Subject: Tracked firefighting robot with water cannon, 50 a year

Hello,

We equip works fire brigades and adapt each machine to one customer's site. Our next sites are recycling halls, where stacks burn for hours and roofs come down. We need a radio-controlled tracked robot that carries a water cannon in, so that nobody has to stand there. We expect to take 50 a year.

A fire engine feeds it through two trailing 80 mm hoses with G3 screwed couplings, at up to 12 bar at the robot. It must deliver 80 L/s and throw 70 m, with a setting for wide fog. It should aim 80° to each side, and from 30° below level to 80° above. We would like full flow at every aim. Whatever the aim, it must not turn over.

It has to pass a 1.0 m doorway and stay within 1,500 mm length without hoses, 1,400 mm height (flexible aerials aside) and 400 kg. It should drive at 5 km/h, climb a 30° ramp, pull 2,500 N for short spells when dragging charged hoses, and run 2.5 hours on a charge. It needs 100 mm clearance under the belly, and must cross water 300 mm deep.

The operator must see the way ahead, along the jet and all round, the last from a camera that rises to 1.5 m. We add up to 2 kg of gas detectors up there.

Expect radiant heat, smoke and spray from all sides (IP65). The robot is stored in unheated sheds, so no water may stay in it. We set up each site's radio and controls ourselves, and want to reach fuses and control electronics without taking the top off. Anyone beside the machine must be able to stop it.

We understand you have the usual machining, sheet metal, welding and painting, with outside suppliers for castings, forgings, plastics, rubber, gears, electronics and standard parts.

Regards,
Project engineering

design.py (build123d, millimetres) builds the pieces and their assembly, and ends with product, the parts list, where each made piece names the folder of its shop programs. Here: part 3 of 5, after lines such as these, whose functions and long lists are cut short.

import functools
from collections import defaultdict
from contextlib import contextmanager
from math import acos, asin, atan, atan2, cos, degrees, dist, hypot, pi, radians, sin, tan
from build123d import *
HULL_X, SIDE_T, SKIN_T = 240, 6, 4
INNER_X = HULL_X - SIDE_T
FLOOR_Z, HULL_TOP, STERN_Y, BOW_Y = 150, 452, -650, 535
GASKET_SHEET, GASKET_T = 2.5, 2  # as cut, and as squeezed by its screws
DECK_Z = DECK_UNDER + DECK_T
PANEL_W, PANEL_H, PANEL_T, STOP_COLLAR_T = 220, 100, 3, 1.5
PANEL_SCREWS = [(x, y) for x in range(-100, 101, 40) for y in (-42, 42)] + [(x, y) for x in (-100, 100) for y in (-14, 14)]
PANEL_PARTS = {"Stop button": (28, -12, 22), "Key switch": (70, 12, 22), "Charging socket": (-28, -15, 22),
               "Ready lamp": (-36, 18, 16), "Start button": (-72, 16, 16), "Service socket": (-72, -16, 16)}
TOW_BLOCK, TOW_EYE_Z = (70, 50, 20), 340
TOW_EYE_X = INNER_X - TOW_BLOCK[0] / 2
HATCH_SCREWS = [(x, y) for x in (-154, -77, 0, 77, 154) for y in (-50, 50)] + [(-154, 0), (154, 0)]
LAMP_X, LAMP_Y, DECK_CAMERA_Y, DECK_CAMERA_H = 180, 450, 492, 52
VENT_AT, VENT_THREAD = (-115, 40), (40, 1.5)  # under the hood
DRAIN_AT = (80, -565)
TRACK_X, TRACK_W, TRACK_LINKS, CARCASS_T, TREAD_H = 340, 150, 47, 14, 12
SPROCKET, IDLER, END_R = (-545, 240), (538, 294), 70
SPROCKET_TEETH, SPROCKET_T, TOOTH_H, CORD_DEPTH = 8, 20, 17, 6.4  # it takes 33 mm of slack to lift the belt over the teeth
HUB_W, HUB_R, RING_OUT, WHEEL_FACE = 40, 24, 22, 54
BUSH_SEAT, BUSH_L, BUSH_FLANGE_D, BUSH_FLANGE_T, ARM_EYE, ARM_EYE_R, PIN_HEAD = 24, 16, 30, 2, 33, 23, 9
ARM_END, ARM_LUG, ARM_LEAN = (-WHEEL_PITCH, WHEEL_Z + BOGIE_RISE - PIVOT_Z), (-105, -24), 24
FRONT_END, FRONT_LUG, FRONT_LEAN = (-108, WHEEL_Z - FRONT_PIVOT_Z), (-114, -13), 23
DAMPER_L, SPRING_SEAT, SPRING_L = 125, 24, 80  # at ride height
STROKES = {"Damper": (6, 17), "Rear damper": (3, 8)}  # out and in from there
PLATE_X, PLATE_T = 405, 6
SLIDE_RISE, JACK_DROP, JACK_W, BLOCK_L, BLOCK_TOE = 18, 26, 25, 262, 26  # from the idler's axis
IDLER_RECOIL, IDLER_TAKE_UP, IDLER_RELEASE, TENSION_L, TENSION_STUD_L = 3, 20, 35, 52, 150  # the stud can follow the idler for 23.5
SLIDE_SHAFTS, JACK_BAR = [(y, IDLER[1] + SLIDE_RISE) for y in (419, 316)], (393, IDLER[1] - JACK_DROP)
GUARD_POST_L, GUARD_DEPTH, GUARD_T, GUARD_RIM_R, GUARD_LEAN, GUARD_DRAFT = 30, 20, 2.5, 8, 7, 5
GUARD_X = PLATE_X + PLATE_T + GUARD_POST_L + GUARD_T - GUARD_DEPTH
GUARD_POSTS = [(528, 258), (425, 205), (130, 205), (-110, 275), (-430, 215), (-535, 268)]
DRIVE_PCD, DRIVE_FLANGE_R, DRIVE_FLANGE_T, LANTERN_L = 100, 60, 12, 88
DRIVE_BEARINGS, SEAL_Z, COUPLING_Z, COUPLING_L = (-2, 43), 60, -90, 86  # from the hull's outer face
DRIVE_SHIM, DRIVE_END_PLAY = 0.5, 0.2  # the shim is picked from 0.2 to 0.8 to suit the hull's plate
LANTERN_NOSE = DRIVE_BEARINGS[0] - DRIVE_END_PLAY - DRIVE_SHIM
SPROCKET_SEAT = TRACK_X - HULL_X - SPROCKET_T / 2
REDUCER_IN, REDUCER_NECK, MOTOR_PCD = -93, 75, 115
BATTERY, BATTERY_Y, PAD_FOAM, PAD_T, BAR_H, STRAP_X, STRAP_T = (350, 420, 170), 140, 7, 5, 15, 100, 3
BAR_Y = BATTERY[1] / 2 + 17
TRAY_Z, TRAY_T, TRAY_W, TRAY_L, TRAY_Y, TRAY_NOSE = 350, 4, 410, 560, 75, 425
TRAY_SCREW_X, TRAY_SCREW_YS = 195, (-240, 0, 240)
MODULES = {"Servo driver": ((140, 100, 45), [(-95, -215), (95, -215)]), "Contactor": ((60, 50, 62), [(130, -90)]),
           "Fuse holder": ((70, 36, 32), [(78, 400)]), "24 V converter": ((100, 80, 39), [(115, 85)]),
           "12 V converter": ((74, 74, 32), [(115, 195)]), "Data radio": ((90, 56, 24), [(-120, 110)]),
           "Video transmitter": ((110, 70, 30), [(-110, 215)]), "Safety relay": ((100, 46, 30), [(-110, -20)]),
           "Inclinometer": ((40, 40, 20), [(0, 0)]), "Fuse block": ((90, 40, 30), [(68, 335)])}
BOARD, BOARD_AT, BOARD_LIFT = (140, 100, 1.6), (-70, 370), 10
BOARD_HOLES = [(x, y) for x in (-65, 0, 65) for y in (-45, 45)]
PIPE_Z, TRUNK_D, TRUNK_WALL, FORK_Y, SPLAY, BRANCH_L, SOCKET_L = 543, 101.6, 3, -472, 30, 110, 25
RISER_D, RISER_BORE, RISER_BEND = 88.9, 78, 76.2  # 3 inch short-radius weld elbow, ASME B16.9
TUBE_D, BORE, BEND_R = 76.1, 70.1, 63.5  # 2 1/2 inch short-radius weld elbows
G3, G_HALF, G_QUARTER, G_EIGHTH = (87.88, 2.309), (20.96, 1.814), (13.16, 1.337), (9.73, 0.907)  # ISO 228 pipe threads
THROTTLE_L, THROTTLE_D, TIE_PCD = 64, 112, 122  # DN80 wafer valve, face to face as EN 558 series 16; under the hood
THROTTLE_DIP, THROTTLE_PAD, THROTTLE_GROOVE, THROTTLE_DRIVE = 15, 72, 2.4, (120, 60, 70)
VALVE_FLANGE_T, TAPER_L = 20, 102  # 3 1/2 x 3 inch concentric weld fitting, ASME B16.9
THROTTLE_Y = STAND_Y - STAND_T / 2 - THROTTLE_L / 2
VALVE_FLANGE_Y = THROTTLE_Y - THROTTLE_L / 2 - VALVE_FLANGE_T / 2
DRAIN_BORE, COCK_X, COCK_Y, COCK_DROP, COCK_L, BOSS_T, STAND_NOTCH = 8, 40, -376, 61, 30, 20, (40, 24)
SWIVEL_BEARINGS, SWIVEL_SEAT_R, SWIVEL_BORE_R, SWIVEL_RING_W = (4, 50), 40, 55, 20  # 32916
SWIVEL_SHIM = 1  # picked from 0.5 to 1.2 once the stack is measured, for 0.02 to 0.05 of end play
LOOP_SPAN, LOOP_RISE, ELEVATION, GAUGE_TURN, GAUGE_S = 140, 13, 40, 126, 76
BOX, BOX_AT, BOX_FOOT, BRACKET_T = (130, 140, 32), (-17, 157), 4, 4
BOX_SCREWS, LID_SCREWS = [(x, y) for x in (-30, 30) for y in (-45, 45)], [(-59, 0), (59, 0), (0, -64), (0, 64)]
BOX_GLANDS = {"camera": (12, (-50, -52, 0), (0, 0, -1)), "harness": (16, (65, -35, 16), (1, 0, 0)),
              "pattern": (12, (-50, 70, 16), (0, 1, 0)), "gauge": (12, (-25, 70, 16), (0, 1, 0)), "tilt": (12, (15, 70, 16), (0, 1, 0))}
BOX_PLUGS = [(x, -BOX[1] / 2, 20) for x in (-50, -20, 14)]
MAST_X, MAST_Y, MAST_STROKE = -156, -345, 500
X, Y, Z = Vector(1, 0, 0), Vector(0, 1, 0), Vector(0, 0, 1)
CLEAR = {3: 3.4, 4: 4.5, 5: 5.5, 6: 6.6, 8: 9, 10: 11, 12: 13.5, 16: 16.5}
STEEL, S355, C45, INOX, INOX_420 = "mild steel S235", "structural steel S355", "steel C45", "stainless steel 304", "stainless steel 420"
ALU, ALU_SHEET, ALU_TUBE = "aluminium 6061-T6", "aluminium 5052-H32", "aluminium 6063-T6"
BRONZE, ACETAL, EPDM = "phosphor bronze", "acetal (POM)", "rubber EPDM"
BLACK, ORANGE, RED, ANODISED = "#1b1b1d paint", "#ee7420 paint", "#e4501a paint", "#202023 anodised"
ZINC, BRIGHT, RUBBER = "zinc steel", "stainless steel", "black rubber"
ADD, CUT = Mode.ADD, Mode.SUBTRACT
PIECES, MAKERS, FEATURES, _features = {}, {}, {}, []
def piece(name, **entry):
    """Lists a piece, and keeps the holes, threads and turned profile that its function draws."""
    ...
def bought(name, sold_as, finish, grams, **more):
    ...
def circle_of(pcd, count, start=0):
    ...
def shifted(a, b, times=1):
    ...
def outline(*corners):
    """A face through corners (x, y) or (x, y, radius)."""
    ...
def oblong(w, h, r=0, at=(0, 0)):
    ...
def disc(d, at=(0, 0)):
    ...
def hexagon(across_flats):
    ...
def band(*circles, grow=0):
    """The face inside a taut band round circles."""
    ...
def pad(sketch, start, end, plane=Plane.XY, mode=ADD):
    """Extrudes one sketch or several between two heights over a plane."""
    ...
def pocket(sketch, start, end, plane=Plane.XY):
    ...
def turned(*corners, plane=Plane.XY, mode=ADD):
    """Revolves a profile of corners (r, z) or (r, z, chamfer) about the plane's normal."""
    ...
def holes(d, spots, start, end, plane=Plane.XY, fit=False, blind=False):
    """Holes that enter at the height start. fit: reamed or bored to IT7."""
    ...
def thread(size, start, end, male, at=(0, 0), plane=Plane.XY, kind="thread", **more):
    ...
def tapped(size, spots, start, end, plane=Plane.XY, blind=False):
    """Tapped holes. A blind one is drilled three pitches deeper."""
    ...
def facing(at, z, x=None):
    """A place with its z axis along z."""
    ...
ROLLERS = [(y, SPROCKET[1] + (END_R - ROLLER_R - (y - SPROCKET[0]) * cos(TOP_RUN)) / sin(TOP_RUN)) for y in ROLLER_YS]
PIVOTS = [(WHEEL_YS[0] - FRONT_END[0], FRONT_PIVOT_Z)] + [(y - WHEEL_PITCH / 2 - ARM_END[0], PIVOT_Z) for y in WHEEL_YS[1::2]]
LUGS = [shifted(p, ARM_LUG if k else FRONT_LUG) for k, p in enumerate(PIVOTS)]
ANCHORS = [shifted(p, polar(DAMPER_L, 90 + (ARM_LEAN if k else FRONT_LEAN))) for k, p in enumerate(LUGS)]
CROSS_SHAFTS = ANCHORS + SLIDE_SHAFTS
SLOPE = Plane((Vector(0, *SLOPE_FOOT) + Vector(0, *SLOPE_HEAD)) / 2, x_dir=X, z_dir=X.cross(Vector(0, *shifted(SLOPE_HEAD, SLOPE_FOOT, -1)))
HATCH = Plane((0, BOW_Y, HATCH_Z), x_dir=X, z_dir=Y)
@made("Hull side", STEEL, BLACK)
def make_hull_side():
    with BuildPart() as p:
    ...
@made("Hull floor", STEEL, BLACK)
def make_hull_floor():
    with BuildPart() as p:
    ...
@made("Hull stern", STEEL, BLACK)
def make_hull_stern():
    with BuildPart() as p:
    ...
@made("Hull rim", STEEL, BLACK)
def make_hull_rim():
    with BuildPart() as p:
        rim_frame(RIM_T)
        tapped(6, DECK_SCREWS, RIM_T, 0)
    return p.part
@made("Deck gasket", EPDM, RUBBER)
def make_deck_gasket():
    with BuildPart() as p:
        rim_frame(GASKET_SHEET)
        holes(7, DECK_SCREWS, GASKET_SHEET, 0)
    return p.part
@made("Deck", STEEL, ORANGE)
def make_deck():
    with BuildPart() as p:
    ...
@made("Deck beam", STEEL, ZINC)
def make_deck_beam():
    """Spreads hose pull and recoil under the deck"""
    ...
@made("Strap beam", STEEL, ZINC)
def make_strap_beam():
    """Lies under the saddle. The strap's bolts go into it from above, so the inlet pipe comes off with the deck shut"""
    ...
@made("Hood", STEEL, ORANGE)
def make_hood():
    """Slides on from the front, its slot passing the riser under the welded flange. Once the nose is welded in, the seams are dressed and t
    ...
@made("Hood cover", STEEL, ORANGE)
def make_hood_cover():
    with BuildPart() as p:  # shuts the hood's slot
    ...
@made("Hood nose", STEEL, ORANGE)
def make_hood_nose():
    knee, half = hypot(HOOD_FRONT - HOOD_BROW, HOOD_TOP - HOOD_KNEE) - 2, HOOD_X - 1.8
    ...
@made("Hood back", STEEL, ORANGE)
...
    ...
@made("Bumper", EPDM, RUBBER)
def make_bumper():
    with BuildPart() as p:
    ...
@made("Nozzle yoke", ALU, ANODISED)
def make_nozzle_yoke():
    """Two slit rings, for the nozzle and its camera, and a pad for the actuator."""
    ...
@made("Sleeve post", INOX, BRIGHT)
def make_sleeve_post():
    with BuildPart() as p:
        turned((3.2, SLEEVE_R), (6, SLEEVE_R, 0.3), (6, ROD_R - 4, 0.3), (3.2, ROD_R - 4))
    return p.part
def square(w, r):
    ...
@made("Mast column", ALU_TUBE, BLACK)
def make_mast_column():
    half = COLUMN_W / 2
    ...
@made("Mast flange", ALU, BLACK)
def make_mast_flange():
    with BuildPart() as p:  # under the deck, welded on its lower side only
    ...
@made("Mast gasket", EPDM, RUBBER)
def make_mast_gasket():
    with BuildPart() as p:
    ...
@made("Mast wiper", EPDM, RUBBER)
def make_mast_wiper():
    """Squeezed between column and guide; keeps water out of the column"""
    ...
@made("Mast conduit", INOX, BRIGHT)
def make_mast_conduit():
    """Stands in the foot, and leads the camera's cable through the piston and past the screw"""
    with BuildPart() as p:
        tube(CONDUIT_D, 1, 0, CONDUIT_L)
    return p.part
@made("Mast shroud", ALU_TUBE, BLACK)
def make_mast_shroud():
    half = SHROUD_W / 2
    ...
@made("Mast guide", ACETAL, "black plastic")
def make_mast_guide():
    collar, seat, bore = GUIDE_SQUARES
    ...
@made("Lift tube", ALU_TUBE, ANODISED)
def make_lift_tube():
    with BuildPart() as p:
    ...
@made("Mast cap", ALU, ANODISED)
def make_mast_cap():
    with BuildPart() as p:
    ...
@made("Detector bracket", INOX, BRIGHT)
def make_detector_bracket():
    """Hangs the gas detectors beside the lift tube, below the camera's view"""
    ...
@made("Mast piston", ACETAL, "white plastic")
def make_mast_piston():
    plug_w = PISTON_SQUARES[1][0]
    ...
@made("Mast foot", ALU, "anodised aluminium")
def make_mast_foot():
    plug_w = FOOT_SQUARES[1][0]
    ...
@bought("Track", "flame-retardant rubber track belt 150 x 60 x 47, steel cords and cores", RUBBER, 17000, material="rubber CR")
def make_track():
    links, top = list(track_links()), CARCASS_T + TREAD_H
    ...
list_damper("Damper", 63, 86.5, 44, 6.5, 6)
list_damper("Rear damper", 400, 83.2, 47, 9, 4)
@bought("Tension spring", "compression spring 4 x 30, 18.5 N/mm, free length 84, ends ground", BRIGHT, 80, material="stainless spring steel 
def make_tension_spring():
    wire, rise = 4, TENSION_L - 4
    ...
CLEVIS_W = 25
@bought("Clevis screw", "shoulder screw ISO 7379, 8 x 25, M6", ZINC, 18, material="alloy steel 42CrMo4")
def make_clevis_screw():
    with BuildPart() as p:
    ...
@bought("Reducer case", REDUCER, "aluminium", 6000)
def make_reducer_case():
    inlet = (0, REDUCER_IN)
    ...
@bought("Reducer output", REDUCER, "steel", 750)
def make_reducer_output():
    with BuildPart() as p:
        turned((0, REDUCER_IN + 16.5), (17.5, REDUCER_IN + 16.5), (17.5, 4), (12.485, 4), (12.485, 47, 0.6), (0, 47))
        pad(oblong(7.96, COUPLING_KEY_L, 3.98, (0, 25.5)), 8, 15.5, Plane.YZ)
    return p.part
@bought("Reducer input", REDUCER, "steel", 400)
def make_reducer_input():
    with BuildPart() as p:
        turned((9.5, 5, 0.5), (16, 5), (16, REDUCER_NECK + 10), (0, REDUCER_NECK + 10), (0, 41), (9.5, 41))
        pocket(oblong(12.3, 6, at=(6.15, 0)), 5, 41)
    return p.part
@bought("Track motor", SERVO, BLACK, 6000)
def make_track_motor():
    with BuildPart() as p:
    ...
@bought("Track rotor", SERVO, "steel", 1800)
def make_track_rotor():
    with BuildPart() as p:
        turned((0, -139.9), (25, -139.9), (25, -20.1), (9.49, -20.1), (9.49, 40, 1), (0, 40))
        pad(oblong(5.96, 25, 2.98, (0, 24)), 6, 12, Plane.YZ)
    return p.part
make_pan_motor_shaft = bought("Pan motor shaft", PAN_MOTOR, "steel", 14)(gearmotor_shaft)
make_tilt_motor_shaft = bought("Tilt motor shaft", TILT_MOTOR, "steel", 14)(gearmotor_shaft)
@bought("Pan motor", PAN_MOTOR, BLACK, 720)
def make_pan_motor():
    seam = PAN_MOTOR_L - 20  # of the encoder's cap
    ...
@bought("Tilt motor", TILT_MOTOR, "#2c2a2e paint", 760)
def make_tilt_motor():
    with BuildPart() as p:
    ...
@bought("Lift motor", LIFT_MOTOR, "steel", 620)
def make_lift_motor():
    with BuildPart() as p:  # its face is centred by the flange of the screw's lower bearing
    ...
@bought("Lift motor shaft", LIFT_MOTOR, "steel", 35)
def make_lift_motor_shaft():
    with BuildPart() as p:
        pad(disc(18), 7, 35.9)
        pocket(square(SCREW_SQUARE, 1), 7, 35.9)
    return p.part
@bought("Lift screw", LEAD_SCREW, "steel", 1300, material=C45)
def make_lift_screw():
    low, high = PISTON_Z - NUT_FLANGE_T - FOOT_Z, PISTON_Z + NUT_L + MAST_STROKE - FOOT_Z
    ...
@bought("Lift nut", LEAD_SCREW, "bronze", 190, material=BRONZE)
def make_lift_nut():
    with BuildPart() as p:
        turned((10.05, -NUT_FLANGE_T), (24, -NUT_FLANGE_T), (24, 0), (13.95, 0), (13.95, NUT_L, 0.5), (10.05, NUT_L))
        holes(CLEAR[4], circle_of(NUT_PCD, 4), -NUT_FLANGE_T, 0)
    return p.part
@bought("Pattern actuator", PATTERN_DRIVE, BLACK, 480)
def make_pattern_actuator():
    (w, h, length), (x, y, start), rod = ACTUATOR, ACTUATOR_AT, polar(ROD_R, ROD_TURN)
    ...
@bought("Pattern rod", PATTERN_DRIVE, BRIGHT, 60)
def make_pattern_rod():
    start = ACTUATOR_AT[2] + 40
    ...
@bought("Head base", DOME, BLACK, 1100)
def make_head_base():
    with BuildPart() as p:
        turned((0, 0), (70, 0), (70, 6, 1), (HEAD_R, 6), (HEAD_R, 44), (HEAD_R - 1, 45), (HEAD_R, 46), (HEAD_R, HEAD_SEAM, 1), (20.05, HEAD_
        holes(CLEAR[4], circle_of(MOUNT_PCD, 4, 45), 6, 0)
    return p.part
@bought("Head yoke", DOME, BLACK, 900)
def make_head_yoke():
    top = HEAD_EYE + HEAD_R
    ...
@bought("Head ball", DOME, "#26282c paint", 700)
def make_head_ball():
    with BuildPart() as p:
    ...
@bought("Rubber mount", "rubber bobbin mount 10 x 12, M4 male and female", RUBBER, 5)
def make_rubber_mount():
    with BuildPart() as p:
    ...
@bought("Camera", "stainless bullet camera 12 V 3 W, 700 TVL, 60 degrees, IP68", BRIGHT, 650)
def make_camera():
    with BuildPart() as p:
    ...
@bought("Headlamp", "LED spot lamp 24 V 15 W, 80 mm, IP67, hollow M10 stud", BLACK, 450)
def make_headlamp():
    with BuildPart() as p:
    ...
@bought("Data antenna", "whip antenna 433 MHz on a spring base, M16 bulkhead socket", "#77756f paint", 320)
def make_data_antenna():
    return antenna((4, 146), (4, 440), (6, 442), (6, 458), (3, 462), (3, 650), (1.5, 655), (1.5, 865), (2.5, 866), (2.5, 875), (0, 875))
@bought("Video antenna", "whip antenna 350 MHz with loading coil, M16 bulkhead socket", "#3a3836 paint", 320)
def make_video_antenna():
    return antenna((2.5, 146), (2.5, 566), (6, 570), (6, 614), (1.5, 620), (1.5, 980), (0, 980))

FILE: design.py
@bought("Battery", "lithium battery 48 V 70 Ah in a steel case, with BMS protection, thermistor and isolating plug", "#3b4b63 paint", 32000)
def make_battery():
    with BuildPart() as p:
        pad(oblong(BATTERY[1], BATTERY[2], 4, (0, BATTERY[2] / 2)), -BATTERY[0] / 2, BATTERY[0] / 2, Plane.YZ)
        pad(oblong(50, 24, 3, (145, BATTERY[1] / 2 + 8)), 125, 160)  # socket
    return p.part


def module(name, sold_as, finish, grams, fins=0):
    """A boxed unit on a foot plate with two screw holes."""
    size = length, w, h = MODULES[name][0]

    @bought(name, sold_as, finish, grams)
    def make_module():
        with BuildPart() as p:
            pad(oblong(length + 22, w, 3), 0, 3)
            pad(oblong(length, w, 3), 3, h)
            if fins:
                pocket([oblong(4, w, at=((k - (fins - 1) / 2) * 9, 0)) for k in range(fins)], h - 6, h)
            holes(CLEAR[4], module_screws(size), 3, 0)
        return p.part
    return make_module


make_servo_driver = module("Servo driver", "servo driver 48 V, 40 A, 100 A peak, CAN, with 24 V input for its brake output and safe torque off", BLACK, 900, 12)
make_contactor = module("Contactor", "DC contactor 48 V 200 A, coil 24 V, with precharge resistor and mirror contact", "grey plastic", 450)
make_fuse_holder = module("Fuse holder", "fuse holder with 150 A 58 V fuse, 20 A branch fuse, 25 A charging fuse and return stud", "black plastic", 160)
make_converter_24 = module("24 V converter", "DC-DC converter 48 V to 24 V, 30 A", "aluminium", 700, 9)
make_converter_12 = module("12 V converter", "DC-DC converter 48 V to 12 V, 10 A", "aluminium", 300, 6)
make_fuse_block = module("Fuse block", "blade fuse block 12 V, five ways with return bar: fuses 1, 1, 2, 2 and 3 A", "black plastic", 110)
make_data_radio = module("Data radio", "data radio 433 MHz, 12 V 5 W", "#2f5f9e paint", 180)
make_video_transmitter = module("Video transmitter", "video transmitter 350 MHz with three-way camera switch, 12 V 15 W", "aluminium", 380, 10)
make_safety_relay = module("Safety relay", "safety relay 24 V 2 W, two channels, monitored manual reset, contacts 16 A", "yellow plastic", 220)
make_inclinometer = module("Inclinometer", "inclinometer, two axes, CAN, 24 V 1 W", "black plastic", 60)


def panel_part(name, sold_as, finish, grams, *front):
    d = PANEL_PARTS[name][2]

    @bought(name, sold_as, finish, grams)
    def make_panel_part():
        with BuildPart() as p:
            turned((0, -34), (d / 2 - 1.5, -34), (d / 2 - 1.5, -14), (d / 2, -14), (d / 2, 0), *front)
            thread((d, 1), 0, -14, True)
        return p.part
    return make_panel_part


make_stop_button = panel_part("Stop button", "emergency stop switch 22 mm, 2 NC, 24 V 10 A, IP67", "red plastic", 70, (14, 0), (14, 4), (11, 6), (11, 16), (19, 16), (19, 28, 4), (0, 28))
make_key_switch = panel_part("Key switch", "key switch 22 mm, two poles, 48 V 20 A, IP67", BRIGHT, 60, (13, 0), (13, 5, 1.5), (0, 5))
make_charging_socket = panel_part("Charging socket", "charging socket 60 V 25 A with cap, IP67", "black plastic", 50, (16, 0), (16, 3), (14, 3), (14, 16, 2), (0, 16))
make_ready_lamp = panel_part("Ready lamp", "LED indicator 16 mm, 24 V 0.4 W", "green plastic", 15, (9, 0), (9, 2), (6, 5), (0, 5))
make_start_button = panel_part("Start button", "push switch 16 mm, 24 V 2 A, IP67", BRIGHT, 20, (9.5, 0), (9.5, 2), (6, 3), (6, 5), (0, 5))
make_service_socket = panel_part("Service socket", "service socket 16 mm, 4 poles, with cap", BRIGHT, 25, (10, 0), (10, 12, 1), (0, 12))


def lock_nut(size, across_flats, h):
    with BuildPart() as p:
        pad(hexagon(across_flats), 0, h)
        tapped(size, [(0, 0)], 0, h)
    return p.part


make_stop_collar = bought("Stop collar", "yellow collar for a 22 mm emergency stop", "yellow plastic", 4)(lambda: ring(22.3, 46, 0, STOP_COLLAR_T))
make_panel_nut_22 = bought("Panel nut M22", "panel nut M22 x 1", "brass", 6)(lambda: lock_nut((22, 1), 26, 4))
make_panel_nut_16 = bought("Panel nut M16", "panel nut M16 x 1", "brass", 4)(lambda: lock_nut((16, 1), 19, 4))
make_gland_nut = bought("Gland nut", "gland lock nut M16 x 1.5", "brass", 4)(lambda: lock_nut((16, 1.5), 19, 4))


def standoff(d, across_flats, h, stud):
    with BuildPart() as p:
        pad(hexagon(across_flats), 0, h)
        pad(disc(d), -stud, 0)
        thread(d, 0, -stud, True)
        tapped(d, [(0, 0)], h, h - 2.3 * d)
    return p.part


make_guard_post = bought("Guard post", "stainless hexagon spacer M6 x 30, male and female", BRIGHT, 32)(lambda: standoff(6, 13, GUARD_POST_L, 8))
make_board_post = bought("Board post", "brass hexagon spacer M3 x 10, male and female", "brass", 2)(lambda: standoff(3, 5.5, BOARD_LIFT, 4))


@bought("Towing eye", "eye bolt DIN 580 M12", ZINC, 180, material=STEEL)
def make_towing_eye():
    with BuildPart() as p:
        turned((0, -20), (6, -20), (6, 0), (15, 0), (15, 6), (9, 12), (0, 12))
        with Locations(Pos(0, 0, 30) * Rot(90, 0, 0)):
            Torus(21, 6)
        thread(12, 0, -20, True)
    return p.part


def elbow(d, bore, r, angle):
    """A weld elbow that starts along +z and turns toward +x."""
    with BuildPart() as p:
        revolve(disc(d), Axis((r, 0, 0), Y), angle)
        revolve(disc(bore), Axis((r, 0, 0), Y), angle, mode=CUT)
    return p.part


make_riser_elbow = bought("Riser elbow", "butt-weld elbow 90 degrees, 88.9 x 5.5, short radius", RED, 1350, material=INOX)(lambda: elbow(RISER_D, RISER_BORE, RISER_BEND, 90))
make_elbow = bought("Elbow", "butt-weld elbow 90 degrees, 76.1 x 3, short radius", RED, 545, material=INOX)(lambda: elbow(TUBE_D, BORE, BEND_R, 90))
make_return_bend = bought("Return bend", "butt-weld return bend 180 degrees, 76.1 x 4, radius 70", RED, 1570, material=INOX)(lambda: elbow(TUBE_D, TUBE_D - 8, LOOP_SPAN / 2, 180))
COUPLING_AT, HOSE_AT = 42, 90


@bought("Pipe taper", "butt-weld concentric taper, 101.6 x 3 to 88.9 x 5.5", RED, 950, material=INOX)
def make_pipe_taper():
    wide, land = TRUNK_D / 2 - TRUNK_WALL, 15
    with BuildPart() as p:
        turned((wide, 0), (TRUNK_D / 2, 0), (TRUNK_D / 2, land), (RISER_D / 2, TAPER_L - land), (RISER_D / 2, TAPER_L),
               (RISER_BORE / 2, TAPER_L), (RISER_BORE / 2, TAPER_L - land), (wide, land))
    return p.part


@bought("Inlet adapter", "fire hose inlet DN80, G3 male, with strainer and non-return flap", "brass", 1300, material="brass CW617N")
def make_inlet_adapter():
    r = G3[0] / 2
    with BuildPart() as p:
        turned((37, -20), (r, -20, 1.5), (r, 0), (50, 0), (50, 16, 2), (45, 16), (45, 24), (48, 26), (48, 32), (45, 34), (47, COUPLING_AT), (r, COUPLING_AT), (r, COUPLING_AT + 22, 1.5), (37, COUPLING_AT + 22))
        thread(G3, 0, -20, True)
        thread(G3, COUPLING_AT, COUPLING_AT + 22, True)
    return p.part


@bought("Hose coupling", "fire hose coupling DN80 with swivel nut and washer", "aluminium", 800, material=ALU)
def make_hose_coupling():
    r, end = G3[0] / 2, HOSE_AT - COUPLING_AT
    with BuildPart() as p:
        turned((r, 0), (56, 0, 1), (56, 40, 3), (46, end), (39, end), (39, end + 40), (35, end + 40), (35, 22), (r, 22))
        thread(G3, 0, 22, False)
    return p.part


def guard_ring(width):
    with BuildPart() as p:  # stretched 2 % over the nut
        revolve(Plane.XZ * outline((54.8, 1), (63, 1, 4), (63, width, 4), (54.8, width)), Axis.Z)
    return p.part


def hose(straight, way, *through):
    """A charged hose in its coupling's frame, y up; only its first length is drawn"""
    with BuildPart() as p:
        path = Wire([Edge.make_line((0, 0, 0), (0, 0, straight)), Edge.make_spline([(0, 0, straight), *through], [Z, Vector(way).normalized()])])
        sweep(Face(disc(82).outer_wire(), [disc(78).outer_wire()]), path)
    return p.part


make_left_hose = bought("Left hose", "lined fire hose DN80, 16 bar", "#dedad0 plastic", 500)(lambda: hose(46, (0.28, -0.38, 0.9), (20, -28, 150), (97, -135, 400), (178, -245, 665)))
make_right_hose = bought("Right hose", "coated fire hose DN80, 16 bar", "#b8182e plastic", 240)(lambda: hose(82, (0.3, -0.25, 0.9), (66, -40, 325)))
make_left_binding = bought("Left binding", "hose binding sleeve DN80 x 45", "#c9a0a0 plastic", 80)(lambda: ring(82, 92, 0, 45))
make_right_binding = bought("Right binding", "hose binding sleeve DN80 x 80", "#38383a plastic", 120)(lambda: ring(82, 89, 0, 80))
make_left_buffer = bought("Left buffer", "rubber buffer ring for a DN80 coupling, narrow", "#4256a8 plastic", 35, material=EPDM)(lambda: guard_ring(13))
make_right_buffer = bought("Right buffer", "rubber buffer ring for a DN80 coupling, wide", "#b8405a plastic", 80, material=EPDM)(lambda: guard_ring(29))
VALVE = "ball valve G1/2, 40 bar, with lever"

@bought("Spray valve", VALVE, BRIGHT, 210, material=INOX)
def make_spray_valve():
    with BuildPart() as p:
        pad(hexagon(27), -28, 28, Plane.YZ)
        pad(disc(34), -14, 14, Plane.YZ)
        pad(disc(16), 0, 40)
        pocket(disc(12), -28, 28, Plane.YZ)
        turned((0, -10), (10.05, -10), (10.05, 10), (4.05, 10), (4.05, 40), (0, 40), mode=CUT)
        for s in (-1, 1):
            tapped(G_HALF, [(0, 0)], s * 28, s * 15, Plane.YZ)
    return p.part


@bought("Valve lever", VALVE, BRIGHT, 70, material=INOX)
def make_valve_lever():
    with BuildPart() as p:
        turned((0, -9.95), (10, -9.95), (10, 9.95), (4, 9.95), (4, 48), (0, 48))
        pocket(disc(12), -11, 11, Plane.YZ)
        pad(oblong(130, 18, 8, (45, 0)), 46, 54)
    return p.part


COCK = "mini ball valve G1/4, male and female, 40 bar, with lever"


@bought("Drain cock", COCK, BRIGHT, 55, material=INOX)
def make_drain_cock():
    half = COCK_L / 2
    with BuildPart() as p:
        pad(hexagon(19), -half, half, Plane.YZ)
        pad(disc(G_QUARTER[0]), -half - 10, -half, Plane.YZ)
        pad(disc(11), 0, 14)
        pocket(disc(DRAIN_BORE), -half - 10, half, Plane.YZ)
        turned((0, -6), (6.05, -6), (6.05, 6), (2.55, 6), (2.55, 14), (0, 14), mode=CUT)
        thread(G_QUARTER, -half, -half - 10, True, plane=Plane.YZ)
    return p.part


@bought("Drain lever", COCK, "red paint", 12, material=INOX)
def make_drain_lever():
    with BuildPart() as p:
        turned((0, -5.95), (6, -5.95), (6, 5.95), (2.5, 5.95), (2.5, 16), (0, 16))
        pocket(disc(DRAIN_BORE), -7, 7, Plane.XZ)
        pad(oblong(10, 30, 4, (0, -10)), 15, 19)
    return p.part


@bought("Drain valve", "automatic drain valve G1/4, 25 bar, open under 0.3 bar", BRIGHT, 20, material=INOX)
def make_drain_valve():
    with BuildPart() as p:
        pad(disc(G_QUARTER[0]), -11, 0)
        pad(hexagon(17), 0, 8)
        pocket(disc(DRAIN_BORE), -8, 8)
        thread(G_QUARTER, 0, -11, True)
    return p.part


SENSOR_L = 55


@bought("Inlet sensor", "pressure transmitter 16 bar, G1/4, flush diaphragm, 24 V, 4 to 20 mA, IP67", BRIGHT, 90)
def make_inlet_sensor():
    with BuildPart() as p:
        turned((0, -16), (G_QUARTER[0] / 2, -16, 0.6), (G_QUARTER[0] / 2, 8), (11, 8), (11, 42, 1.5), (6, 42), (6, SENSOR_L), (0, SENSOR_L))
        pad(hexagon(19), 0, 8)
        thread(G_QUARTER, 0, -16, True)
    return p.part


@bought("Sprinkler", "brass deflector spray nozzle G1/2, 20 L/min", "brass", 70, material="brass CW617N")
def make_sprinkler():
    with BuildPart() as p:  # throws a cooling fan up over the deck
        turned((2, -11), (G_HALF[0] / 2, -11, 1), (G_HALF[0] / 2, 0), (8, 0), (8, 24), (0, 24), (0, 18), (2, 18))
        pad(hexagon(24), 0, 8)
        pocket(disc(4), 0, 8)
        pocket(oblong(20, 14, at=(0, 4)), 13, 19)
        thread(G_HALF, 0, -11, True)
    return p.part


@bought("Pressure gauge", "pressure gauge 50 mm, 25 bar, G1/8 at the back, with 5 V live-zero signal output", BRIGHT, 120)
def make_pressure_gauge():
    with BuildPart() as p:
        turned((0, -8), (G_EIGHTH[0] / 2, -8), (G_EIGHTH[0] / 2, 0), (7, 0), (7, 34), (23, 34, 2), (23, 50), (25, 50), (25, 56, 1), (0, 56))
        thread(G_EIGHTH, 0, -8, True)
    return p.part


@bought("Hand knob", "fluted hand knob 40 mm, bore 10, cross-pinned", "black plastic", 30)
def make_hand_knob():
    with BuildPart() as p:
        turned((5, 0), (10, 0), (10, 10), (20, 11), (20, 24, 3), (0, 24), (0, 17), (5, 17))
        pocket([disc(8, at) for at in circle_of(44, 8)], 9, 25)
        pocket(disc(3, (0, 5)), -10, 10, Plane.YZ)
    return p.part


@bought("Knob pin", "slotted roll pin ISO 8752, 3 x 20, stainless", BRIGHT, 1, material="stainless spring steel 301", flexible=True)
def make_knob_pin():
    with BuildPart() as p:  # 3.3 across when free, so it grips a hole that hardening has moved
        turned((0.9, 0), (1.54, 0, 0.3), (1.54, 20, 0.3), (0.9, 20))
        pocket(oblong(2, 0.3, at=(1, 0)), 0, 20)
    return p.part


@bought("Grease nipple", "grease nipple DIN 71412 A, M8 x 1, stainless", BRIGHT, 5, material=INOX)
def make_grease_nipple():
    with BuildPart() as p:
        turned((0, -5.5), (4, -5.5), (4, 3), (2.4, 6), (3.25, 7.5), (2.4, 10), (0, 10))
        pad(hexagon(9), 0, 3)
        thread((8, 1), 0, -5.5, True)
    return p.part


@bought("Screw plug", "hexagon screw plug M12 x 1.5 with sealing ring, stainless", BRIGHT, 18, material=INOX)
def make_screw_plug():
    with BuildPart() as p:
        turned((0, -8), (6, -8, 0.6), (6, 0), (8.5, 0), (8.5, 2.5), (0, 2.5))
        pad(hexagon(13), 0, 9)
        thread((12, 1.5), 0, -8, True)
    return p.part


@bought("Hull vent", "battery enclosure vent M40 x 1.5: breathing membrane, IP67, and relief valve opening at 50 mbar", "aluminium", 60, material=ALU)
def make_hull_vent():
    r = VENT_THREAD[0] / 2
    with BuildPart() as p:
        pad(hexagon(46), 0, 5)
        turned((0, -14), (r, -14, 0.8), (r, 11), (25, 11), (25, 16, 2), (0, 16))
        pocket(disc(32), -14, 11)
        for plane in (Plane.XZ, Plane.YZ):
            pocket(oblong(18, 4, at=(0, 8)), -r, r, plane)
        thread(VENT_THREAD, 0, -14, True)
    return p.part


make_vent_nut = bought("Vent nut", "lock nut M40 x 1.5", "brass", 22)(lambda: lock_nut(VENT_THREAD, 46, 5))
THROTTLE = "wafer butterfly valve DN80, 16 bar, EPDM seat, ISO 5211 F05 pad"
THROTTLE_MOTOR = "quarter-turn actuator 24 V 100 W, 40 N m, 1 s, ISO 5211 F05, CAN, 4 to 20 mA trip input, shuts from its capacitor without power, IP67"
THROTTLE_SCREWS = circle_of(50, 4, 45)


@bought("Throttle body", THROTTLE, BRIGHT, 2000, material=INOX)
def make_throttle_body():
    half, lugs = THROTTLE_L / 2, circle_of(TIE_PCD, 4, 45 - THROTTLE_DIP)
    with BuildPart() as p:  # x runs along the pipe and z along the stem
        pad(disc(96), -half, half, Plane.YZ)
        for start in (-half, half - 10):
            pad([disc(THROTTLE_D), *[disc(18, at) for at in lugs]], start, start + 10, Plane.YZ)
        pad(disc(28), -54, THROTTLE_PAD)
        pad(square(50, 6), THROTTLE_PAD - 9, THROTTLE_PAD)
        pocket(disc(RISER_BORE), -half, half, Plane.YZ)
        for start in (-half, half - THROTTLE_GROOVE):  # an O-ring 90 x 3 in each face
            pocket(Face(disc(97).outer_wire(), [disc(89).outer_wire()]), start, start + THROTTLE_GROOVE, Plane.YZ)
        pocket(disc(14.06), -50, THROTTLE_PAD)
        holes(CLEAR[8], lugs, half, -half, Plane.YZ)
        tapped(6, THROTTLE_SCREWS, THROTTLE_PAD, THROTTLE_PAD - 9)
    return p.part


@bought("Throttle disc", THROTTLE, BRIGHT, 300, material=INOX)
def make_throttle_disc():
    r = RISER_BORE / 2 - 0.1
    with BuildPart() as p:
        turned((0, -5), (r, -1), (r, 1), (0, 5), plane=Plane.XZ)
        pad(disc(14), -49.9, THROTTLE_PAD)
        pad(square(11, 2), THROTTLE_PAD, THROTTLE_PAD + 14)
    return p.part


@bought("Throttle actuator", THROTTLE_MOTOR, BLACK, 1400)
def make_throttle_actuator():
    length, w, h = THROTTLE_DRIVE
    with BuildPart() as p:
        pad(oblong(length, w, 8, ((w - length) / 2, 0)), 0, h)
        pocket(disc(22.1), 0, 30)
        holes(CLEAR[6], THROTTLE_SCREWS, 8, 0)
        holes(11, THROTTLE_SCREWS, h, 8)
    return p.part


@bought("Throttle output", THROTTLE_MOTOR, "steel", 70)
def make_throttle_output():
    with BuildPart() as p:
        pad(disc(22), 0, 29.9)
        pocket(square(11.06, 2), 0, 15)
    return p.part


@bought("Junction box", "die-cast junction box 130 x 140 x 32 with terminal strip, IP67", BLACK, 480, material="aluminium A380")
def make_junction_box():
    w, h, depth = BOX
    with BuildPart() as p:
        pad(oblong(w, h, 6), 0, depth)
        pocket(oblong(w - 12, h - 12, 3), 3, depth)
        pad([disc(11, at) for at in LID_SCREWS], 0, depth)
        pad(oblong(100, 16), 3, 20)  # terminal strip
        pad([disc(12, at) for at in BOX_SCREWS], -BOX_FOOT, 0)
        holes(CLEAR[4], BOX_SCREWS, 3, -BOX_FOOT)
        tapped(4, LID_SCREWS, depth, depth - 10)
        pad(disc(20, BOX_GLANDS["camera"][1][:2]), 0, 6)
        for d, at, outward in [*BOX_GLANDS.values(), *[(12, at, -Y) for at in BOX_PLUGS]]:
            tapped((d, 1.5), [(0, 0)], 0, -6, Plane(at, z_dir=outward))
    return p.part


HARNESS_D, HARNESS_TIE_X = 10, 105


@bought("Harness tie", "stainless cable tie 8 x 0.5, coated", BLACK, 8, material=INOX, flexible=True)
def make_harness_tie():
    round_both = (0, 0, TUBE_D / 2), (0, -(TUBE_D + HARNESS_D) / 2, HARNESS_D / 2)
    with BuildPart() as p:
        pad(band(*round_both, grow=0.5), -4, 4)
        pocket(band(*round_both), -4, 4)
    return p.part


@bought("Box lid", "lid with seal for the die-cast junction box", BLACK, 150, material="aluminium A380")
def make_box_lid():
    with BuildPart() as p:
        pad(oblong(*BOX[:2], 6), 0, 3)
        holes(CLEAR[4], LID_SCREWS, 3, 0)
    return p.part


def ring(bore, outside, start, end):
    with BuildPart() as p:
        tube(outside, (outside - bore) / 2, start, end)
    return p.part


def race(bore, outside, start, end, flange=0):
    with BuildPart() as p:
        turned((bore / 2, start, 0.4), (outside / 2, start, 0.4), *([(outside / 2, 0), (flange / 2, 0), (flange / 2, end)] if flange else [(outside / 2, end, 0.4)]), (bore / 2, end, 0.4))
    return p.part


def list_bearing(name, sold_as, bore, shoulder, outside, start, end, grams, flange=0):
    bought(f"{name} inner ring", sold_as, "steel", round(0.35 * grams))(lambda: race(bore, shoulder, start, end))
    bought(f"{name} outer ring", sold_as, "steel", round(0.65 * grams))(lambda: race(shoulder + 0.1, outside, start, end, flange))


list_bearing("F6002", "flanged ball bearing F6002-2RS, 15 x 32 x 9, stainless", 15, 20.4, 32, -7, 2, 34, flange=36)
# Each is rated 128 kN static; the full recoil puts at most 22 kN across it, and the water 6 kN along it.
list_bearing("32916", "tapered roller bearing 32916, 80 x 110 x 20", 80, 94, 110, 0, SWIVEL_RING_W, 550)
make_drive_shim = bought("Drive shim", "bearing housing shim 60 x 67.8 x 0.5, from a set in steps of 0.1", "steel", 3, material="spring steel")(lambda: ring(60, 67.8, 0, DRIVE_SHIM))
make_swivel_shim = bought("Swivel shim", "bearing housing shim 102 x 109.8 x 1, from a set in steps of 0.025", "steel", 10, material="spring steel")(lambda: ring(102, 109.8, 0, SWIVEL_SHIM))
make_grease_seal = bought("Grease seal", "shaft seal 80 x 100 x 7, DIN 3760", RUBBER, 30, material="rubber NBR")(lambda: ring(79.6, 100, 0, 7))
make_cable_bung = bought("Cable bung", "rubber cable grommet for a 20 mm hole and a 5 mm cable", RUBBER, 5, material=EPDM)(lambda: ring(5, 21, -14, 0))
make_shaft_seal = bought("Shaft seal", "double-lip shaft seal 40 x 55 x 8, DIN 3760", RUBBER, 18, material="rubber NBR")(lambda: ring(40, 55, 0, 8))


DRIVE_BEARING, BALL_TRACK = "ball bearing 6008-2RS, 40 x 68 x 15", [(24.5, 4), (30, 5.5), (30, 9.5), (24.5, 11)]


@bought("6008 inner ring", DRIVE_BEARING, "steel", 85)
def make_6008_inner_ring():
    with BuildPart() as p:
        turned((20, 0, 0.4), (24.5, 0, 0.4), *BALL_TRACK, (24.5, 15, 0.4), (20, 15, 0.4))
    return p.part


@bought("6008 outer ring", DRIVE_BEARING, "steel", 105)
def make_6008_outer_ring():
    with BuildPart() as p:  # slides in its seat
        turned((34, 0, 0.4), (24.6, 0, 0.4), *[(r + 0.1, z) for r, z in BALL_TRACK], (24.6, 15, 0.4), (34, 15, 0.4))
    return p.part


def circlip(groove, outside, t):
    with BuildPart() as p:
        tube(outside, (outside - groove) / 2, -t, 0)
        pocket(oblong(outside, groove / 8, at=(outside / 2, 0)), -t, 0)
    return p.part


make_circlip_80 = bought("Circlip 80", "circlip DIN 471 80 x 2.5", "steel", 24, material="stainless spring steel 301", flexible=True)(lambda: circlip(76.5, 86.6, 2.5))
make_circlip_15 = bought("Circlip 15", "circlip DIN 471 15 x 1", "steel", 1, material="spring steel", flexible=True)(lambda: circlip(14.3, 19, 1))


# ---- Standard parts: each function lists the size and gives its name
def standard(name, code, shape, **more):
    if name not in PIECES:
        piece(name, bought=code, **more)(shape)
    return name


HEX = {6: (10, 4, 5.2), 8: (13, 5.3, 6.8), 10: (16, 6.4, 8.4), 12: (18, 7.5, 10.8), 16: (24, 10, 14.8)}  # across flats, head, nut
SOCKET = {3: (5.5, 2.5), 4: (7, 3), 5: (8.5, 4), 6: (10, 5), 8: (13, 6), 10: (16, 8)}  # head, key
BUTTON = {4: (7.6, 2.5), 5: (9.5, 3), 6: (10.5, 4), 10: (17.5, 6)}


def cap_screw(d, length):
    def shape():
        with BuildPart() as p:
            turned((0, -length), (d / 2, -length, 0.4), (d / 2, 0), (SOCKET[d][0] / 2, 0), (SOCKET[d][0] / 2, d, d / 10), (0, d))
            pocket(hexagon(SOCKET[d][1]), 0.45 * d, d)
        return p.part
    return standard(f"Cap screw M{d}x{length}", f"ISO4762 M{d}x{length}", shape, finish=BRIGHT)

def button_screw(d, length, finish=BRIGHT, name="Button screw"):
    def shape():
        r, h = BUTTON[d][0] / 2, 0.55 * d
        with BuildPart() as p:
            turned((0, -length), (d / 2, -length, 0.4), (d / 2, 0), (r, 0), (r, 0.15 * h), (0.9 * r, 0.42 * h), (0.7 * r, 0.75 * h), (0.45 * r, h), (0, h))
            pocket(hexagon(BUTTON[d][1]), 0.4 * h, h)
        return p.part
    return standard(f"{name} M{d}x{length}", f"ISO7380 M{d}x{length}", shape, finish=finish)


def hex_bolt(d, length, name=None):
    def shape():
        with BuildPart() as p:
            pad(hexagon(HEX[d][0]), 0, HEX[d][1])
            turned((0, -length), (d / 2, -length, 0.6), (d / 2, 0), (0, 0))
        return p.part
    return standard(name or f"Hex bolt M{d}x{length}", f"ISO4017 M{d}x{length}", shape, finish=BRIGHT)


@bought("Flange bolt", "hexagon flange bolt DIN 6921 M10 x 20, class 10.9", ZINC, 28, material="bolt steel 23MnB4")
def make_flange_bolt():
    with BuildPart() as p:
        turned((0, -20), (5, -20, 0.6), (5, 0), (11, 0), (11, 1.5), (7, 3.5), (0, 3.5))
        pad(hexagon(15), 0, 9.2)
        thread(10, 0, -20, True)
    return p.part


@bought("Grease bolt", "greaseable hexagon bolt M10 x 25, class 8.8, drilled through, with nipple DIN 71412", ZINC, 28, material="bolt steel 23MnB4")
def make_grease_bolt():
    flats, head, _ = HEX[10]
    with BuildPart() as p:
        turned((0, -25), (5, -25, 0.6), (5, head), (3.5, head), (2.4, head + 3), (3.25, head + 4.5), (2.4, head + 7), (0, head + 7))
        pad(hexagon(flats), 0, head)
        pocket(disc(3), -25, head)
        thread(10, 0, -25, True)
    return p.part


make_pin_nut = bought("Pin nut", "all-metal lock nut ISO 7042 M10, full height", BRIGHT, 12, material=INOX)(lambda: lock_nut(10, 16, 10))


def washer(d):
    bore, outside, t = {10: (10.5, 20, 2), 16: (17, 30, 3)}[d]
    return standard(f"Washer M{d}", f"ISO7089 M{d}", lambda: ring(bore, outside, 0, t), finish=BRIGHT)


def nyloc(d):
    def shape():
        flats, _, h = HEX[d]
        with BuildPart() as p:
            pad(hexagon(flats), 0, h)
            turned((0, h), (0.47 * flats, h), (0.4 * flats, h + 0.3 * d), (0, h + 0.3 * d))
            pocket(disc(d), 0, 2 * h)
        return p.part
    return standard(f"Lock nut M{d}", f"ISO7040 M{d}", shape, finish=BRIGHT)


def thin_nut(size):
    return standard(f"Thin nut {size}", f"ISO4035 {size}", lambda: lock_nut(16, 24, 8), finish=BRIGHT)


def rod(d, start, end):
    with BuildPart() as p:
        turned((0, start), (d / 2, start, d / 10), (d / 2, end, d / 20), (0, end))
    return p.part


def set_screw(d, length):
    return standard(f"Set screw M{d}x{length}", f"ISO4026 M{d}x{length}", lambda: rod(d, -length, 0))


def dowel(d, length):
    return standard(f"Dowel {d}x{length}", f"ISO2338 {d}x{length}", lambda: rod(d, 0, length))


def o_ring(bore, cord, material=EPDM):
    def shape():
        with BuildPart() as p:
            Torus((bore + cord) / 2, cord / 2)
        return p.part
    return standard(f"O-ring {bore}x{cord}", f"ORING {bore}x{cord}", shape, material=material)


def key(w, h, length):
    def shape():
        with BuildPart() as p:
            pad(oblong(w, length, w / 2), 0, h, Plane.YZ)
        return p.part
    return standard(f"Key {w}x{h}x{length}", f"parallel key DIN 6885 A {w} x {h} x {length}", shape, finish="steel", material=C45, grams=round(w * h * length * 0.0073))


def gland(d):
    def shape():
        flats, h = d + 3, {12: 22, 16: 25}[d]
        with BuildPart() as p:
            turned((0, -8), (d / 2, -8), (d / 2, 5.5), (0.56 * flats, 5.5), (0.56 * flats, h - 6), (0.4 * flats, h), (0, h))
            pad(hexagon(flats), 0, 3.5)
            pocket(disc(d - 5.5), -8, h)
        return p.part
    return standard(f"Gland M{d}", f"GLAND M{d}", shape)


# ================================================================ Assembly
PLACES, BODIES = defaultdict(list), defaultdict(list, hull=[])
ORDER, JOINS, JOINTS, STOPS, LOOPS, COUPLES, SPRINGS, BENDS, DRIVES = [[]], [], [], [], [], [], [], [], []
SIDES = {"left": -1, "right": 1}


def way(place, local=Z):
    return point(place, *local) - place.position


def point(place, x=0, y=0, z=0):
    return (place * Pos(x, y, z)).position


def copy_of(name, place, body="hull"):
    PLACES[name].append(place)
    BODIES[body].append(f"{name}-{len(PLACES[name])}")
    return BODIES[body][-1]


def step(copies, side=None, travel=None, **how):
    ORDER[-1].append({"put": list(copies), **({"from": side, "travel": travel} if ORDER[-1] and not how else {}), **how})


def put(name, place, body="hull", side=None, travel=60, **how):
    """One copy in one step. It comes along its own z axis, unless a side is given."""
    copy = copy_of(name, place, body)
    step([copy], side or way(place), travel, **how)
    return copy


def put_all(name, places, body="hull", side=None, travel=40, **how):
    copies = [copy_of(name, place, body) for place in places]
    step(copies, side or way(places[0]), travel, **how)
    return copies


def put_gasket(name, face, body="hull", **how):
    """A gasket is drawn as cut, so it stands a little into both faces that squeeze it."""
    return put(name, face * Pos(0, 0, (GASKET_T - GASKET_SHEET) / 2), body, **how)


def on(place, spots, z, down=False):
    """Places at spots on a face of a placed piece."""
    return [place * Pos(*at, z) * Rot(180 * down, 0, 0) for at in spots]


@contextmanager
def group(name, side=None, travel=None, **how):
    ORDER.append([])
    yield
    steps = ORDER.pop()
    ORDER[-1].append({"group": name, "steps": steps})
    ORDER[-1].append({"put": [f"@{name}"], **({"from": side, "travel": travel} if side else how)})


def join(kind, a, *others):
    JOINS.extend([a, b, kind] for b in others)
    return a


def joint(name, parent, at, axis, kind="hinge", **more):
    JOINTS.append({"name": name, "type": kind, "on": parent, "moves": name, "at": at, "axis": axis, **more})


def bearing(size, place, shaft_body, housing_body, side=None, travel=60):
    rings = copy_of(f"{size} inner ring", place, shaft_body), copy_of(f"{size} outer ring", place, housing_body)
    step(rings, side or way(place), travel)
    return rings


def across(x, at, s=1):
    """A place on the robot's side, with z across the robot toward s and x forward."""
    return facing((x, *at), X * s, Y)


def build_hull():
    """MIG welded in a jig, then coated."""
    # Screws, studs and drive flanges that pass hull or deck are bedded in sealant, pipe threads likewise, and all
    # other screws without a lock nut take thread locker; these films are not drawn
    floor = put("Hull floor", Location())
    sides = [join("weld", put("Hull side", across(x, (0, 0)), side=X * s), floor) for s, x in ((-1, -HULL_X), (1, INNER_X))]
    stern = join("weld", put("Hull stern", Location(), side=-Y, travel=150), floor, *sides)
    for s, plate in zip((-1, 1), sides):
        join("weld", put("Battery bar", Pos(0, BATTERY_Y + s * BAR_Y, FLOOR_Z + SKIN_T), travel=320), floor)
        join("weld", put("Battery bar", Pos(s * (BATTERY[0] / 2 + 16), BATTERY_Y, FLOOR_Z + SKIN_T) * Rot(0, 0, 90), path=[Z * 20, -X * s * 60, Z * 300]), floor)
        join("weld", put("Towing block", facing((s * TOW_EYE_X, BOW_Y - SKIN_T, TOW_EYE_Z), -Y, X), side=Z, travel=170), floor, plate)
        join("weld", put("Tray rail", facing((s * INNER_X, TRAY_Y, TRAY_Z - 5), Y * s, -X * s), side=Z, travel=170), plate)
    join("weld", put("Hull rim", Pos(0, 0, HULL_TOP)), floor, stern, *sides)
    put_all("Towing eye", [facing((s * TOW_EYE_X, BOW_Y, TOW_EYE_Z), Y, Z) for s in (-1, 1)])
    put("Screw plug", facing((*DRAIN_AT, FLOOR_Z), -Z))


def build_drive(side, s):
    wheel, rotor, out, at = f"{side} sprocket", f"{side} motor", X * s, across(s * HULL_X, SPROCKET, s)
    reducer_at, bolts = at * Pos(0, 0, -SIDE_T - LANTERN_L), circle_of(DRIVE_PCD, 4, 45)
    motor_at = reducer_at * facing((REDUCER_NECK, 0, REDUCER_IN), -X, Z)
    with group(f"{side} gearmotor", path=[-out * 5, Y * 60, Z * 130, -out * 25, Z * 170]):
        case, output, intake = copy_of("Reducer case", reducer_at), copy_of("Reducer output", reducer_at, wheel), copy_of("Reducer input", motor_at, rotor)
        step([case, output, intake])
        motor = [copy_of("Track motor", motor_at), copy_of("Track rotor", motor_at, rotor)]
        step(motor, Y, 60)
        join("clamp", intake, motor[1])
        put_all(cap_screw(8, 25), on(motor_at, circle_of(MOTOR_PCD, 4, 45), -12, True))
        put("Coupling", at * Pos(0, 0, COUPLING_Z), wheel)
        put(set_screw(6, 6), at * facing((21.5, 0, COUPLING_Z + COUPLING_SCREWS[0]), X), wheel)
        put("Lantern", at, travel=100)
        put_all(cap_screw(6, 20), on(reducer_at, bolts, 10), travel=25)
    with group(f"{side} shaft housing", out, 60):
        with group(f"{side} shaft"):
            shaft = put("Drive shaft", at, wheel)
            inner, _ = zip(*[bearing("6008", at * Pos(0, 0, z), wheel, "hull", out * sign, 80) for z, sign in zip(DRIVE_BEARINGS, (-1, 1))])
            join("press", shaft, *inner)
            put(key(8, 7, COUPLING_KEY_L), at * Pos(8.5, 0, COUPLING_KEY_Z), wheel, Y)
        with group(f"{side} sealed housing", out, 130):
            join("press", put("Drive housing", at), put("Shaft seal", at * Pos(0, 0, SEAL_Z), side=-out, travel=90))
        put("Drive shim", at * Pos(0, 0, LANTERN_NOSE), side=-out)
    put_all(cap_screw(10, 30), on(at, bolts, DRIVE_FLANGE_T))
    put(set_screw(6, 6), at * facing((21.5, 0, COUPLING_Z + COUPLING_SCREWS[1]), X), wheel)
    sprocket = put("Sprocket", at * Pos(0, 0, SPROCKET_SEAT), wheel)
    put("End washer", at * Pos(0, 0, SPROCKET_SEAT + SPROCKET_T), wheel)
    put(hex_bolt(12, 25), at * Pos(0, 0, SPROCKET_SEAT + SPROCKET_T + 5), wheel)
    joint(wheel, "hull", at.position, -X)
    joint(rotor, "hull", motor_at.position, Y)
    COUPLES.append({"follows": rotor, "drive": wheel, "ratio": 15 * s, "between": [intake, output], "unit": True})
    DRIVES.append({"joint": wheel, "by": motor, "rated": 67, "peak": 168, "speed": 1200, "brake": True})
    return sprocket


def fit_wheel(name, disc_name, hub, body, s, at, belt):
    """Two flanged bearings with a spacer in the hub, a live axle, and a disc nutted on each end."""
    ends = [across(s * TRACK_X, at, end) for end in (-1, 1)]
    rings = [bearing("F6002", ends[0] * Pos(0, 0, HUB_W / 2), name, body)]
    put("Bearing spacer", ends[1], name)
    rings.append(bearing("F6002", ends[1] * Pos(0, 0, HUB_W / 2), name, body))
    join("press", hub, *[outer for _, outer in rings])
    join("press", put("Axle", ends[1], name, travel=110), *[inner for inner, _ in rings])
    discs = [put(disc_name, end, name) for end in ends]
    for end in ends:
        put(nyloc(12), end * Pos(0, 0, WHEEL_FACE), name)
    joint(name, body, ends[0].position, -X)
    belt(name, discs[0])
    return discs


def build_arm(side, s, k, belt):
    """Arm k with its wheels and coil-over damper, ready to slide onto its pivot shaft and cross shaft."""
    arm, pivot, lug, anchor, mid = f"{side} arm {k + 1}", PIVOTS[k], LUGS[k], ANCHORS[k], lambda at: across(s * TRACK_X, at)
    lever = put("Swing arm" if k else "Front arm", mid(pivot), arm)
    hub = join("weld", put("Arm hub", mid(pivot), arm), lever) if k else lever
    join("press", hub, *[put("Pivot bush", across(s * TRACK_X, pivot, end), arm) for end in (-1, 1)])
    kind = "Rear damper" if pivot == PIVOTS[-1] else "Damper"
    strokes = [-STROKES[kind][0], STROKES[kind][1]]
    opening = lambda length: degrees(acos((dist(pivot, lug) ** 2 + dist(pivot, anchor) ** 2 - length ** 2) / (2 * dist(pivot, lug) * dist(pivot, anchor))))
    droop, bump = (round(opening(DAMPER_L) - opening(DAMPER_L - stroke), 2) for stroke in strokes)
    joint(arm, "hull", mid(pivot).position, -X, range=[droop, bump])
    if k:
        bogie, pin = f"{side} bogie {k}", shifted(pivot, ARM_END)
        join("press", lever, put("Bogie bush", mid(pin), arm))
        joint(bogie, arm, mid(pin).position, X, range=[-BOGIE_ROCK, BOGIE_ROCK], after={arm: bump})
        with group(bogie, -Z, 100):
            beam = put("Bogie", mid(pin), bogie)
            for n, at in enumerate(BOGIE_HUBS):
                fit_wheel(f"{side} wheel {2 * k + n}", "Road wheel", beam, bogie, s, shifted(pin, at), belt)
        put("Bogie pin", across(s * (TRACK_X + HUB_W / 2), pin, s), bogie, travel=110)
        put("Grease nipple", across(s * (TRACK_X + HUB_W / 2 + PIN_HEAD), pin, s), bogie)
        put(washer(10), across(s * (TRACK_X - HUB_W / 2), pin, -s), bogie)
        put("Pin nut", across(s * (TRACK_X - HUB_W / 2 - 2), pin, -s), bogie)
        STOPS.extend({"joint": bogie, "at": at, "between": [beam, lever]} for at in (-BOGIE_ROCK, BOGIE_ROCK))
    else:
        fit_wheel(f"{side} wheel 1", "Road wheel", lever, arm, s, shifted(pivot, FRONT_END), belt)
    case, ram, at = f"{side} damper {k + 1}", f"{side} damper rod {k + 1}", facing(mid(lug).position, mid(anchor).position - mid(lug).position, X)
    halves, spring = [copy_of(f"{kind} body", at, case), copy_of(f"{kind} rod", at, ram)], copy_of(f"{kind} spring", at * Pos(0, 0, SPRING_SEAT), case)
    step([*halves, spring], way(at), 40)
    put("Clevis screw", across(s * (TRACK_X + CLEVIS_W / 2), lug, s), ram)
    put(nyloc(6), across(s * (TRACK_X - CLEVIS_W / 2), lug, -s), ram)
    joint(case, "hull", mid(anchor).position, X)
    joint(ram, case, at.position, way(at), "slide", range=strokes)
    LOOPS.append({"between": [ram, arm], "at": at.position, "axis": X})
    SPRINGS.append({"copy": spring, "from": [ram, point(at, z=SPRING_SEAT)], "to": [case, point(at, z=SPRING_SEAT + SPRING_L)]})
    STOPS.extend({"joint": arm, "at": angle, "between": halves} for angle in (droop, bump))


def build_tensioner(side, s, shaft, track, belt):
    """A spring pushes the idler after the belt as the wheels rise. The stud sets the spring, and its tip stops the idler when the belt pulls back."""
    slide, toe = f"{side} tensioner", IDLER[0] - BLOCK_TOE
    along, seat = lambda y: facing((s * TRACK_X, y, JACK_BAR[1]), -Y, X), toe - TENSION_L
    joint(slide, "hull", across(s * TRACK_X, SLIDE_SHAFTS[0]).position, Y, "slide", range=[-IDLER_RECOIL, IDLER_TAKE_UP])
    block = put("Idler block", across(s * TRACK_X, IDLER), slide)
    button = put(cap_screw(10, 16), along(toe), slide)
    BENDS.extend([track, wheel] for wheel in fit_wheel(f"{side} idler", "Idler wheel", block, slide, s, IDLER, belt))
    spring = put("Tension spring", along(toe), path=[-Y * 12, -Z * 80])
    with group(f"{side} jack", path=[-Y * 45, -Z * 60]):
        stud = put(hex_bolt(16, TENSION_STUD_L, "Tension stud"), along(toe - 10 - IDLER_RECOIL - TENSION_STUD_L))
        put(thin_nut("M16"), along(JACK_BAR[0] - JACK_W / 2), side=Y, travel=130)
        put("Jack bar", across(s * TRACK_X, JACK_BAR, s), side=Y, travel=130)
        for name, y in ((thin_nut("M16"), seat - 11), (thin_nut("M16"), seat - 3), (washer(16), seat)):
            put(name, along(y), side=Y, travel=70)
    SPRINGS.append({"copy": spring, "from": [slide, along(toe).position], "to": ["hull", along(seat).position]})
    STOPS.extend([{"joint": slide, "at": -IDLER_RECOIL, "between": [button, stud]}, {"joint": slide, "at": IDLER_TAKE_UP, "between": [block, shaft]}])


def build_running_gear(side, s, sprocket):
    out, track = X * s, f"Track-{len(PLACES['Track']) + 1}"
    at = lambda x, spots, toward=1: [across(s * x, spot, s * toward) for spot in spots]
    belt = lambda name, wheel: COUPLES.append({"follows": name, "drive": f"{side} sprocket", "between": [wheel, sprocket], "belt": track})
    put_all("Pivot shaft", at(TRACK_X, PIVOTS))
    shafts = put_all("Cross shaft", at(TRACK_X, CROSS_SHAFTS))
    put_all("Flange bolt", at(INNER_X, PIVOTS + CROSS_SHAFTS, -1), path=[-out * 80, Z * 320])
    for k, spot in enumerate(ROLLERS, 1):
        with group(f"{side} roller {k}", out, 60):
            put("Roller shaft", across(s * TRACK_X, spot, s))
            for kind, toward in (("Inner roller", -s), ("Outer roller", s)):
                name, place = f"{side} {kind.lower()} {k}", across(s * TRACK_X, spot, toward)
                joint(name, "hull", place.position, -X)
                belt(name, put(kind, place, name, travel=80))
    put_all(cap_screw(6, 16), at(INNER_X, ROLLERS, -1), path=[-out * 70, Z * 220])
    for k in range(len(PIVOTS)):
        with group(f"{side} arm {k + 1}", out, 160):
            build_arm(side, s, k, belt)
    with group(f"{side} tensioner", out, 180):
        build_tensioner(side, s, shafts[-1], track, belt)
    put_all(cap_screw(10, 25), at(INNER_X, [JACK_BAR], -1), path=[-out * 80, Z * 220])
    put_all("Spacer sleeve", at(TRACK_X, PIVOTS + CROSS_SHAFTS), travel=60)
    put("Frame plate", across(s * (PLATE_X + PLATE_T / 2) - PLATE_T / 2, (0, 0)), side=out)
    put_all(button_screw(10, 25), at(PLATE_X + PLATE_T, CROSS_SHAFTS + [JACK_BAR]))
    put_all("Grease bolt", at(PLATE_X + PLATE_T, PIVOTS))
    put_all(button_screw(6, 16), at(PLATE_X + PLATE_T, ROLLERS))
    put("Track", across(s * TRACK_X, (0, 0)), in_place="wound")
    put_all("Guard post", at(PLATE_X + PLATE_T, GUARD_POSTS))
    put(f"{side.title()} guard", facing((s * GUARD_X, 0, 0), out, Y * s))
    put_all(button_screw(6, 12, "white paint", "Guard screw"), at(GUARD_X + GUARD_DEPTH, GUARD_POSTS))


TRAY = Pos(0, TRAY_Y, TRAY_Z + TRAY_T)
BATTERY_AT = Pos(0, BATTERY_Y, FLOOR_Z + SKIN_T + PAD_T)


def panel_place(name):
    return SLOPE.location * Pos(*PANEL_PARTS[name][:2], GASKET_T + PANEL_T + STOP_COLLAR_T * (name == "Stop button"))


def build_electrics():
    floor, board = Pos(0, BATTERY_Y, FLOOR_Z + SKIN_T), TRAY * Pos(*BOARD_AT)
    join("glue", "Hull floor-1", *put_all("Battery pad", on(floor, [(0, s * BATTERY[1] / 3) for s in (-1, 1)], 0), travel=320))
    put("Battery", BATTERY_AT, travel=320)
    put_all("Battery strap", on(floor, [(-STRAP_X, 0), (STRAP_X, 0)], BAR_H), travel=320)
    put_all(cap_screw(6, 12), on(floor, [(x, y) for x in (-STRAP_X, STRAP_X) for y in (-BAR_Y, BAR_Y)], BAR_H + STRAP_T))
    with group("tray", Z, 130):
        put("Tray", TRAY * Pos(0, 0, -TRAY_T))
        for name, (size, spots) in MODULES.items():
            put_all(name, on(TRAY, spots, 0), travel=70)
            put_all(cap_screw(4, 8), on(TRAY, [hole for at in spots for hole in module_screws(size, at)], 3))
        put_all("Board post", on(board, BOARD_HOLES, 0))
        put("Control board", board * Pos(0, 0, BOARD_LIFT))
        put_all(cap_screw(3, 6), on(board, BOARD_HOLES, BOARD_LIFT + BOARD[2]))
    put_all(button_screw(5, 10), on(TRAY, [(s * TRAY_SCREW_X, y) for s in (-1, 1) for y in TRAY_SCREW_YS], 0))
    put_gasket("Hatch gasket", HATCH.location)
    put("Hatch", HATCH.location * Pos(0, 0, GASKET_T))
    put_all(button_screw(4, 10), on(HATCH.location, HATCH_SCREWS, GASKET_T + PANEL_T))
    put_gasket("Panel gasket", SLOPE.location)
    with group("switch panel", SLOPE.z_dir, 60):
        put("Switch panel", SLOPE.location * Pos(0, 0, GASKET_T))
        put("Stop collar", panel_place("Stop button") * Pos(0, 0, -STOP_COLLAR_T))
        for name, (x, y, d) in PANEL_PARTS.items():
            put(name, panel_place(name))
            put_all(f"Panel nut M{d}", on(SLOPE.location, [(x, y)], GASKET_T, True))
    put_all(button_screw(4, 10), on(SLOPE.location, PANEL_SCREWS, GASKET_T + PANEL_T))


DECK, MAST = Pos(0, 0, DECK_Z), Pos(MAST_X, MAST_Y, 0)
BRANCHES = [facing((0, FORK_Y, PIPE_Z), (s * sin(radians(SPLAY)), -cos(radians(SPLAY)), 0), (-s * cos(radians(SPLAY)), -sin(radians(SPLAY)), 0)) for s in (-1, 1)]
INLETS = [at * Pos(0, 0, BRANCH_L + SOCKET_L) * Rot(0, 0, turn) for at, turn in zip(BRANCHES, (0, 180))]
DECK_CAMERA = facing((0, DECK_CAMERA_Y, DECK_Z + DECK_CAMERA_H), Y, X)
THROTTLE_AT = facing((0, THROTTLE_Y, PIPE_Z), (cos(radians(THROTTLE_DIP)), 0, -sin(radians(THROTTLE_DIP))), Y)
INLET_SENSOR, COCK_AT = facing((-THROTTLE_D / 2, VALVE_FLANGE_Y, PIPE_Z), -X, Z), Pos(COCK_X + COCK_L / 2, COCK_Y, PIPE_Z - COCK_DROP)
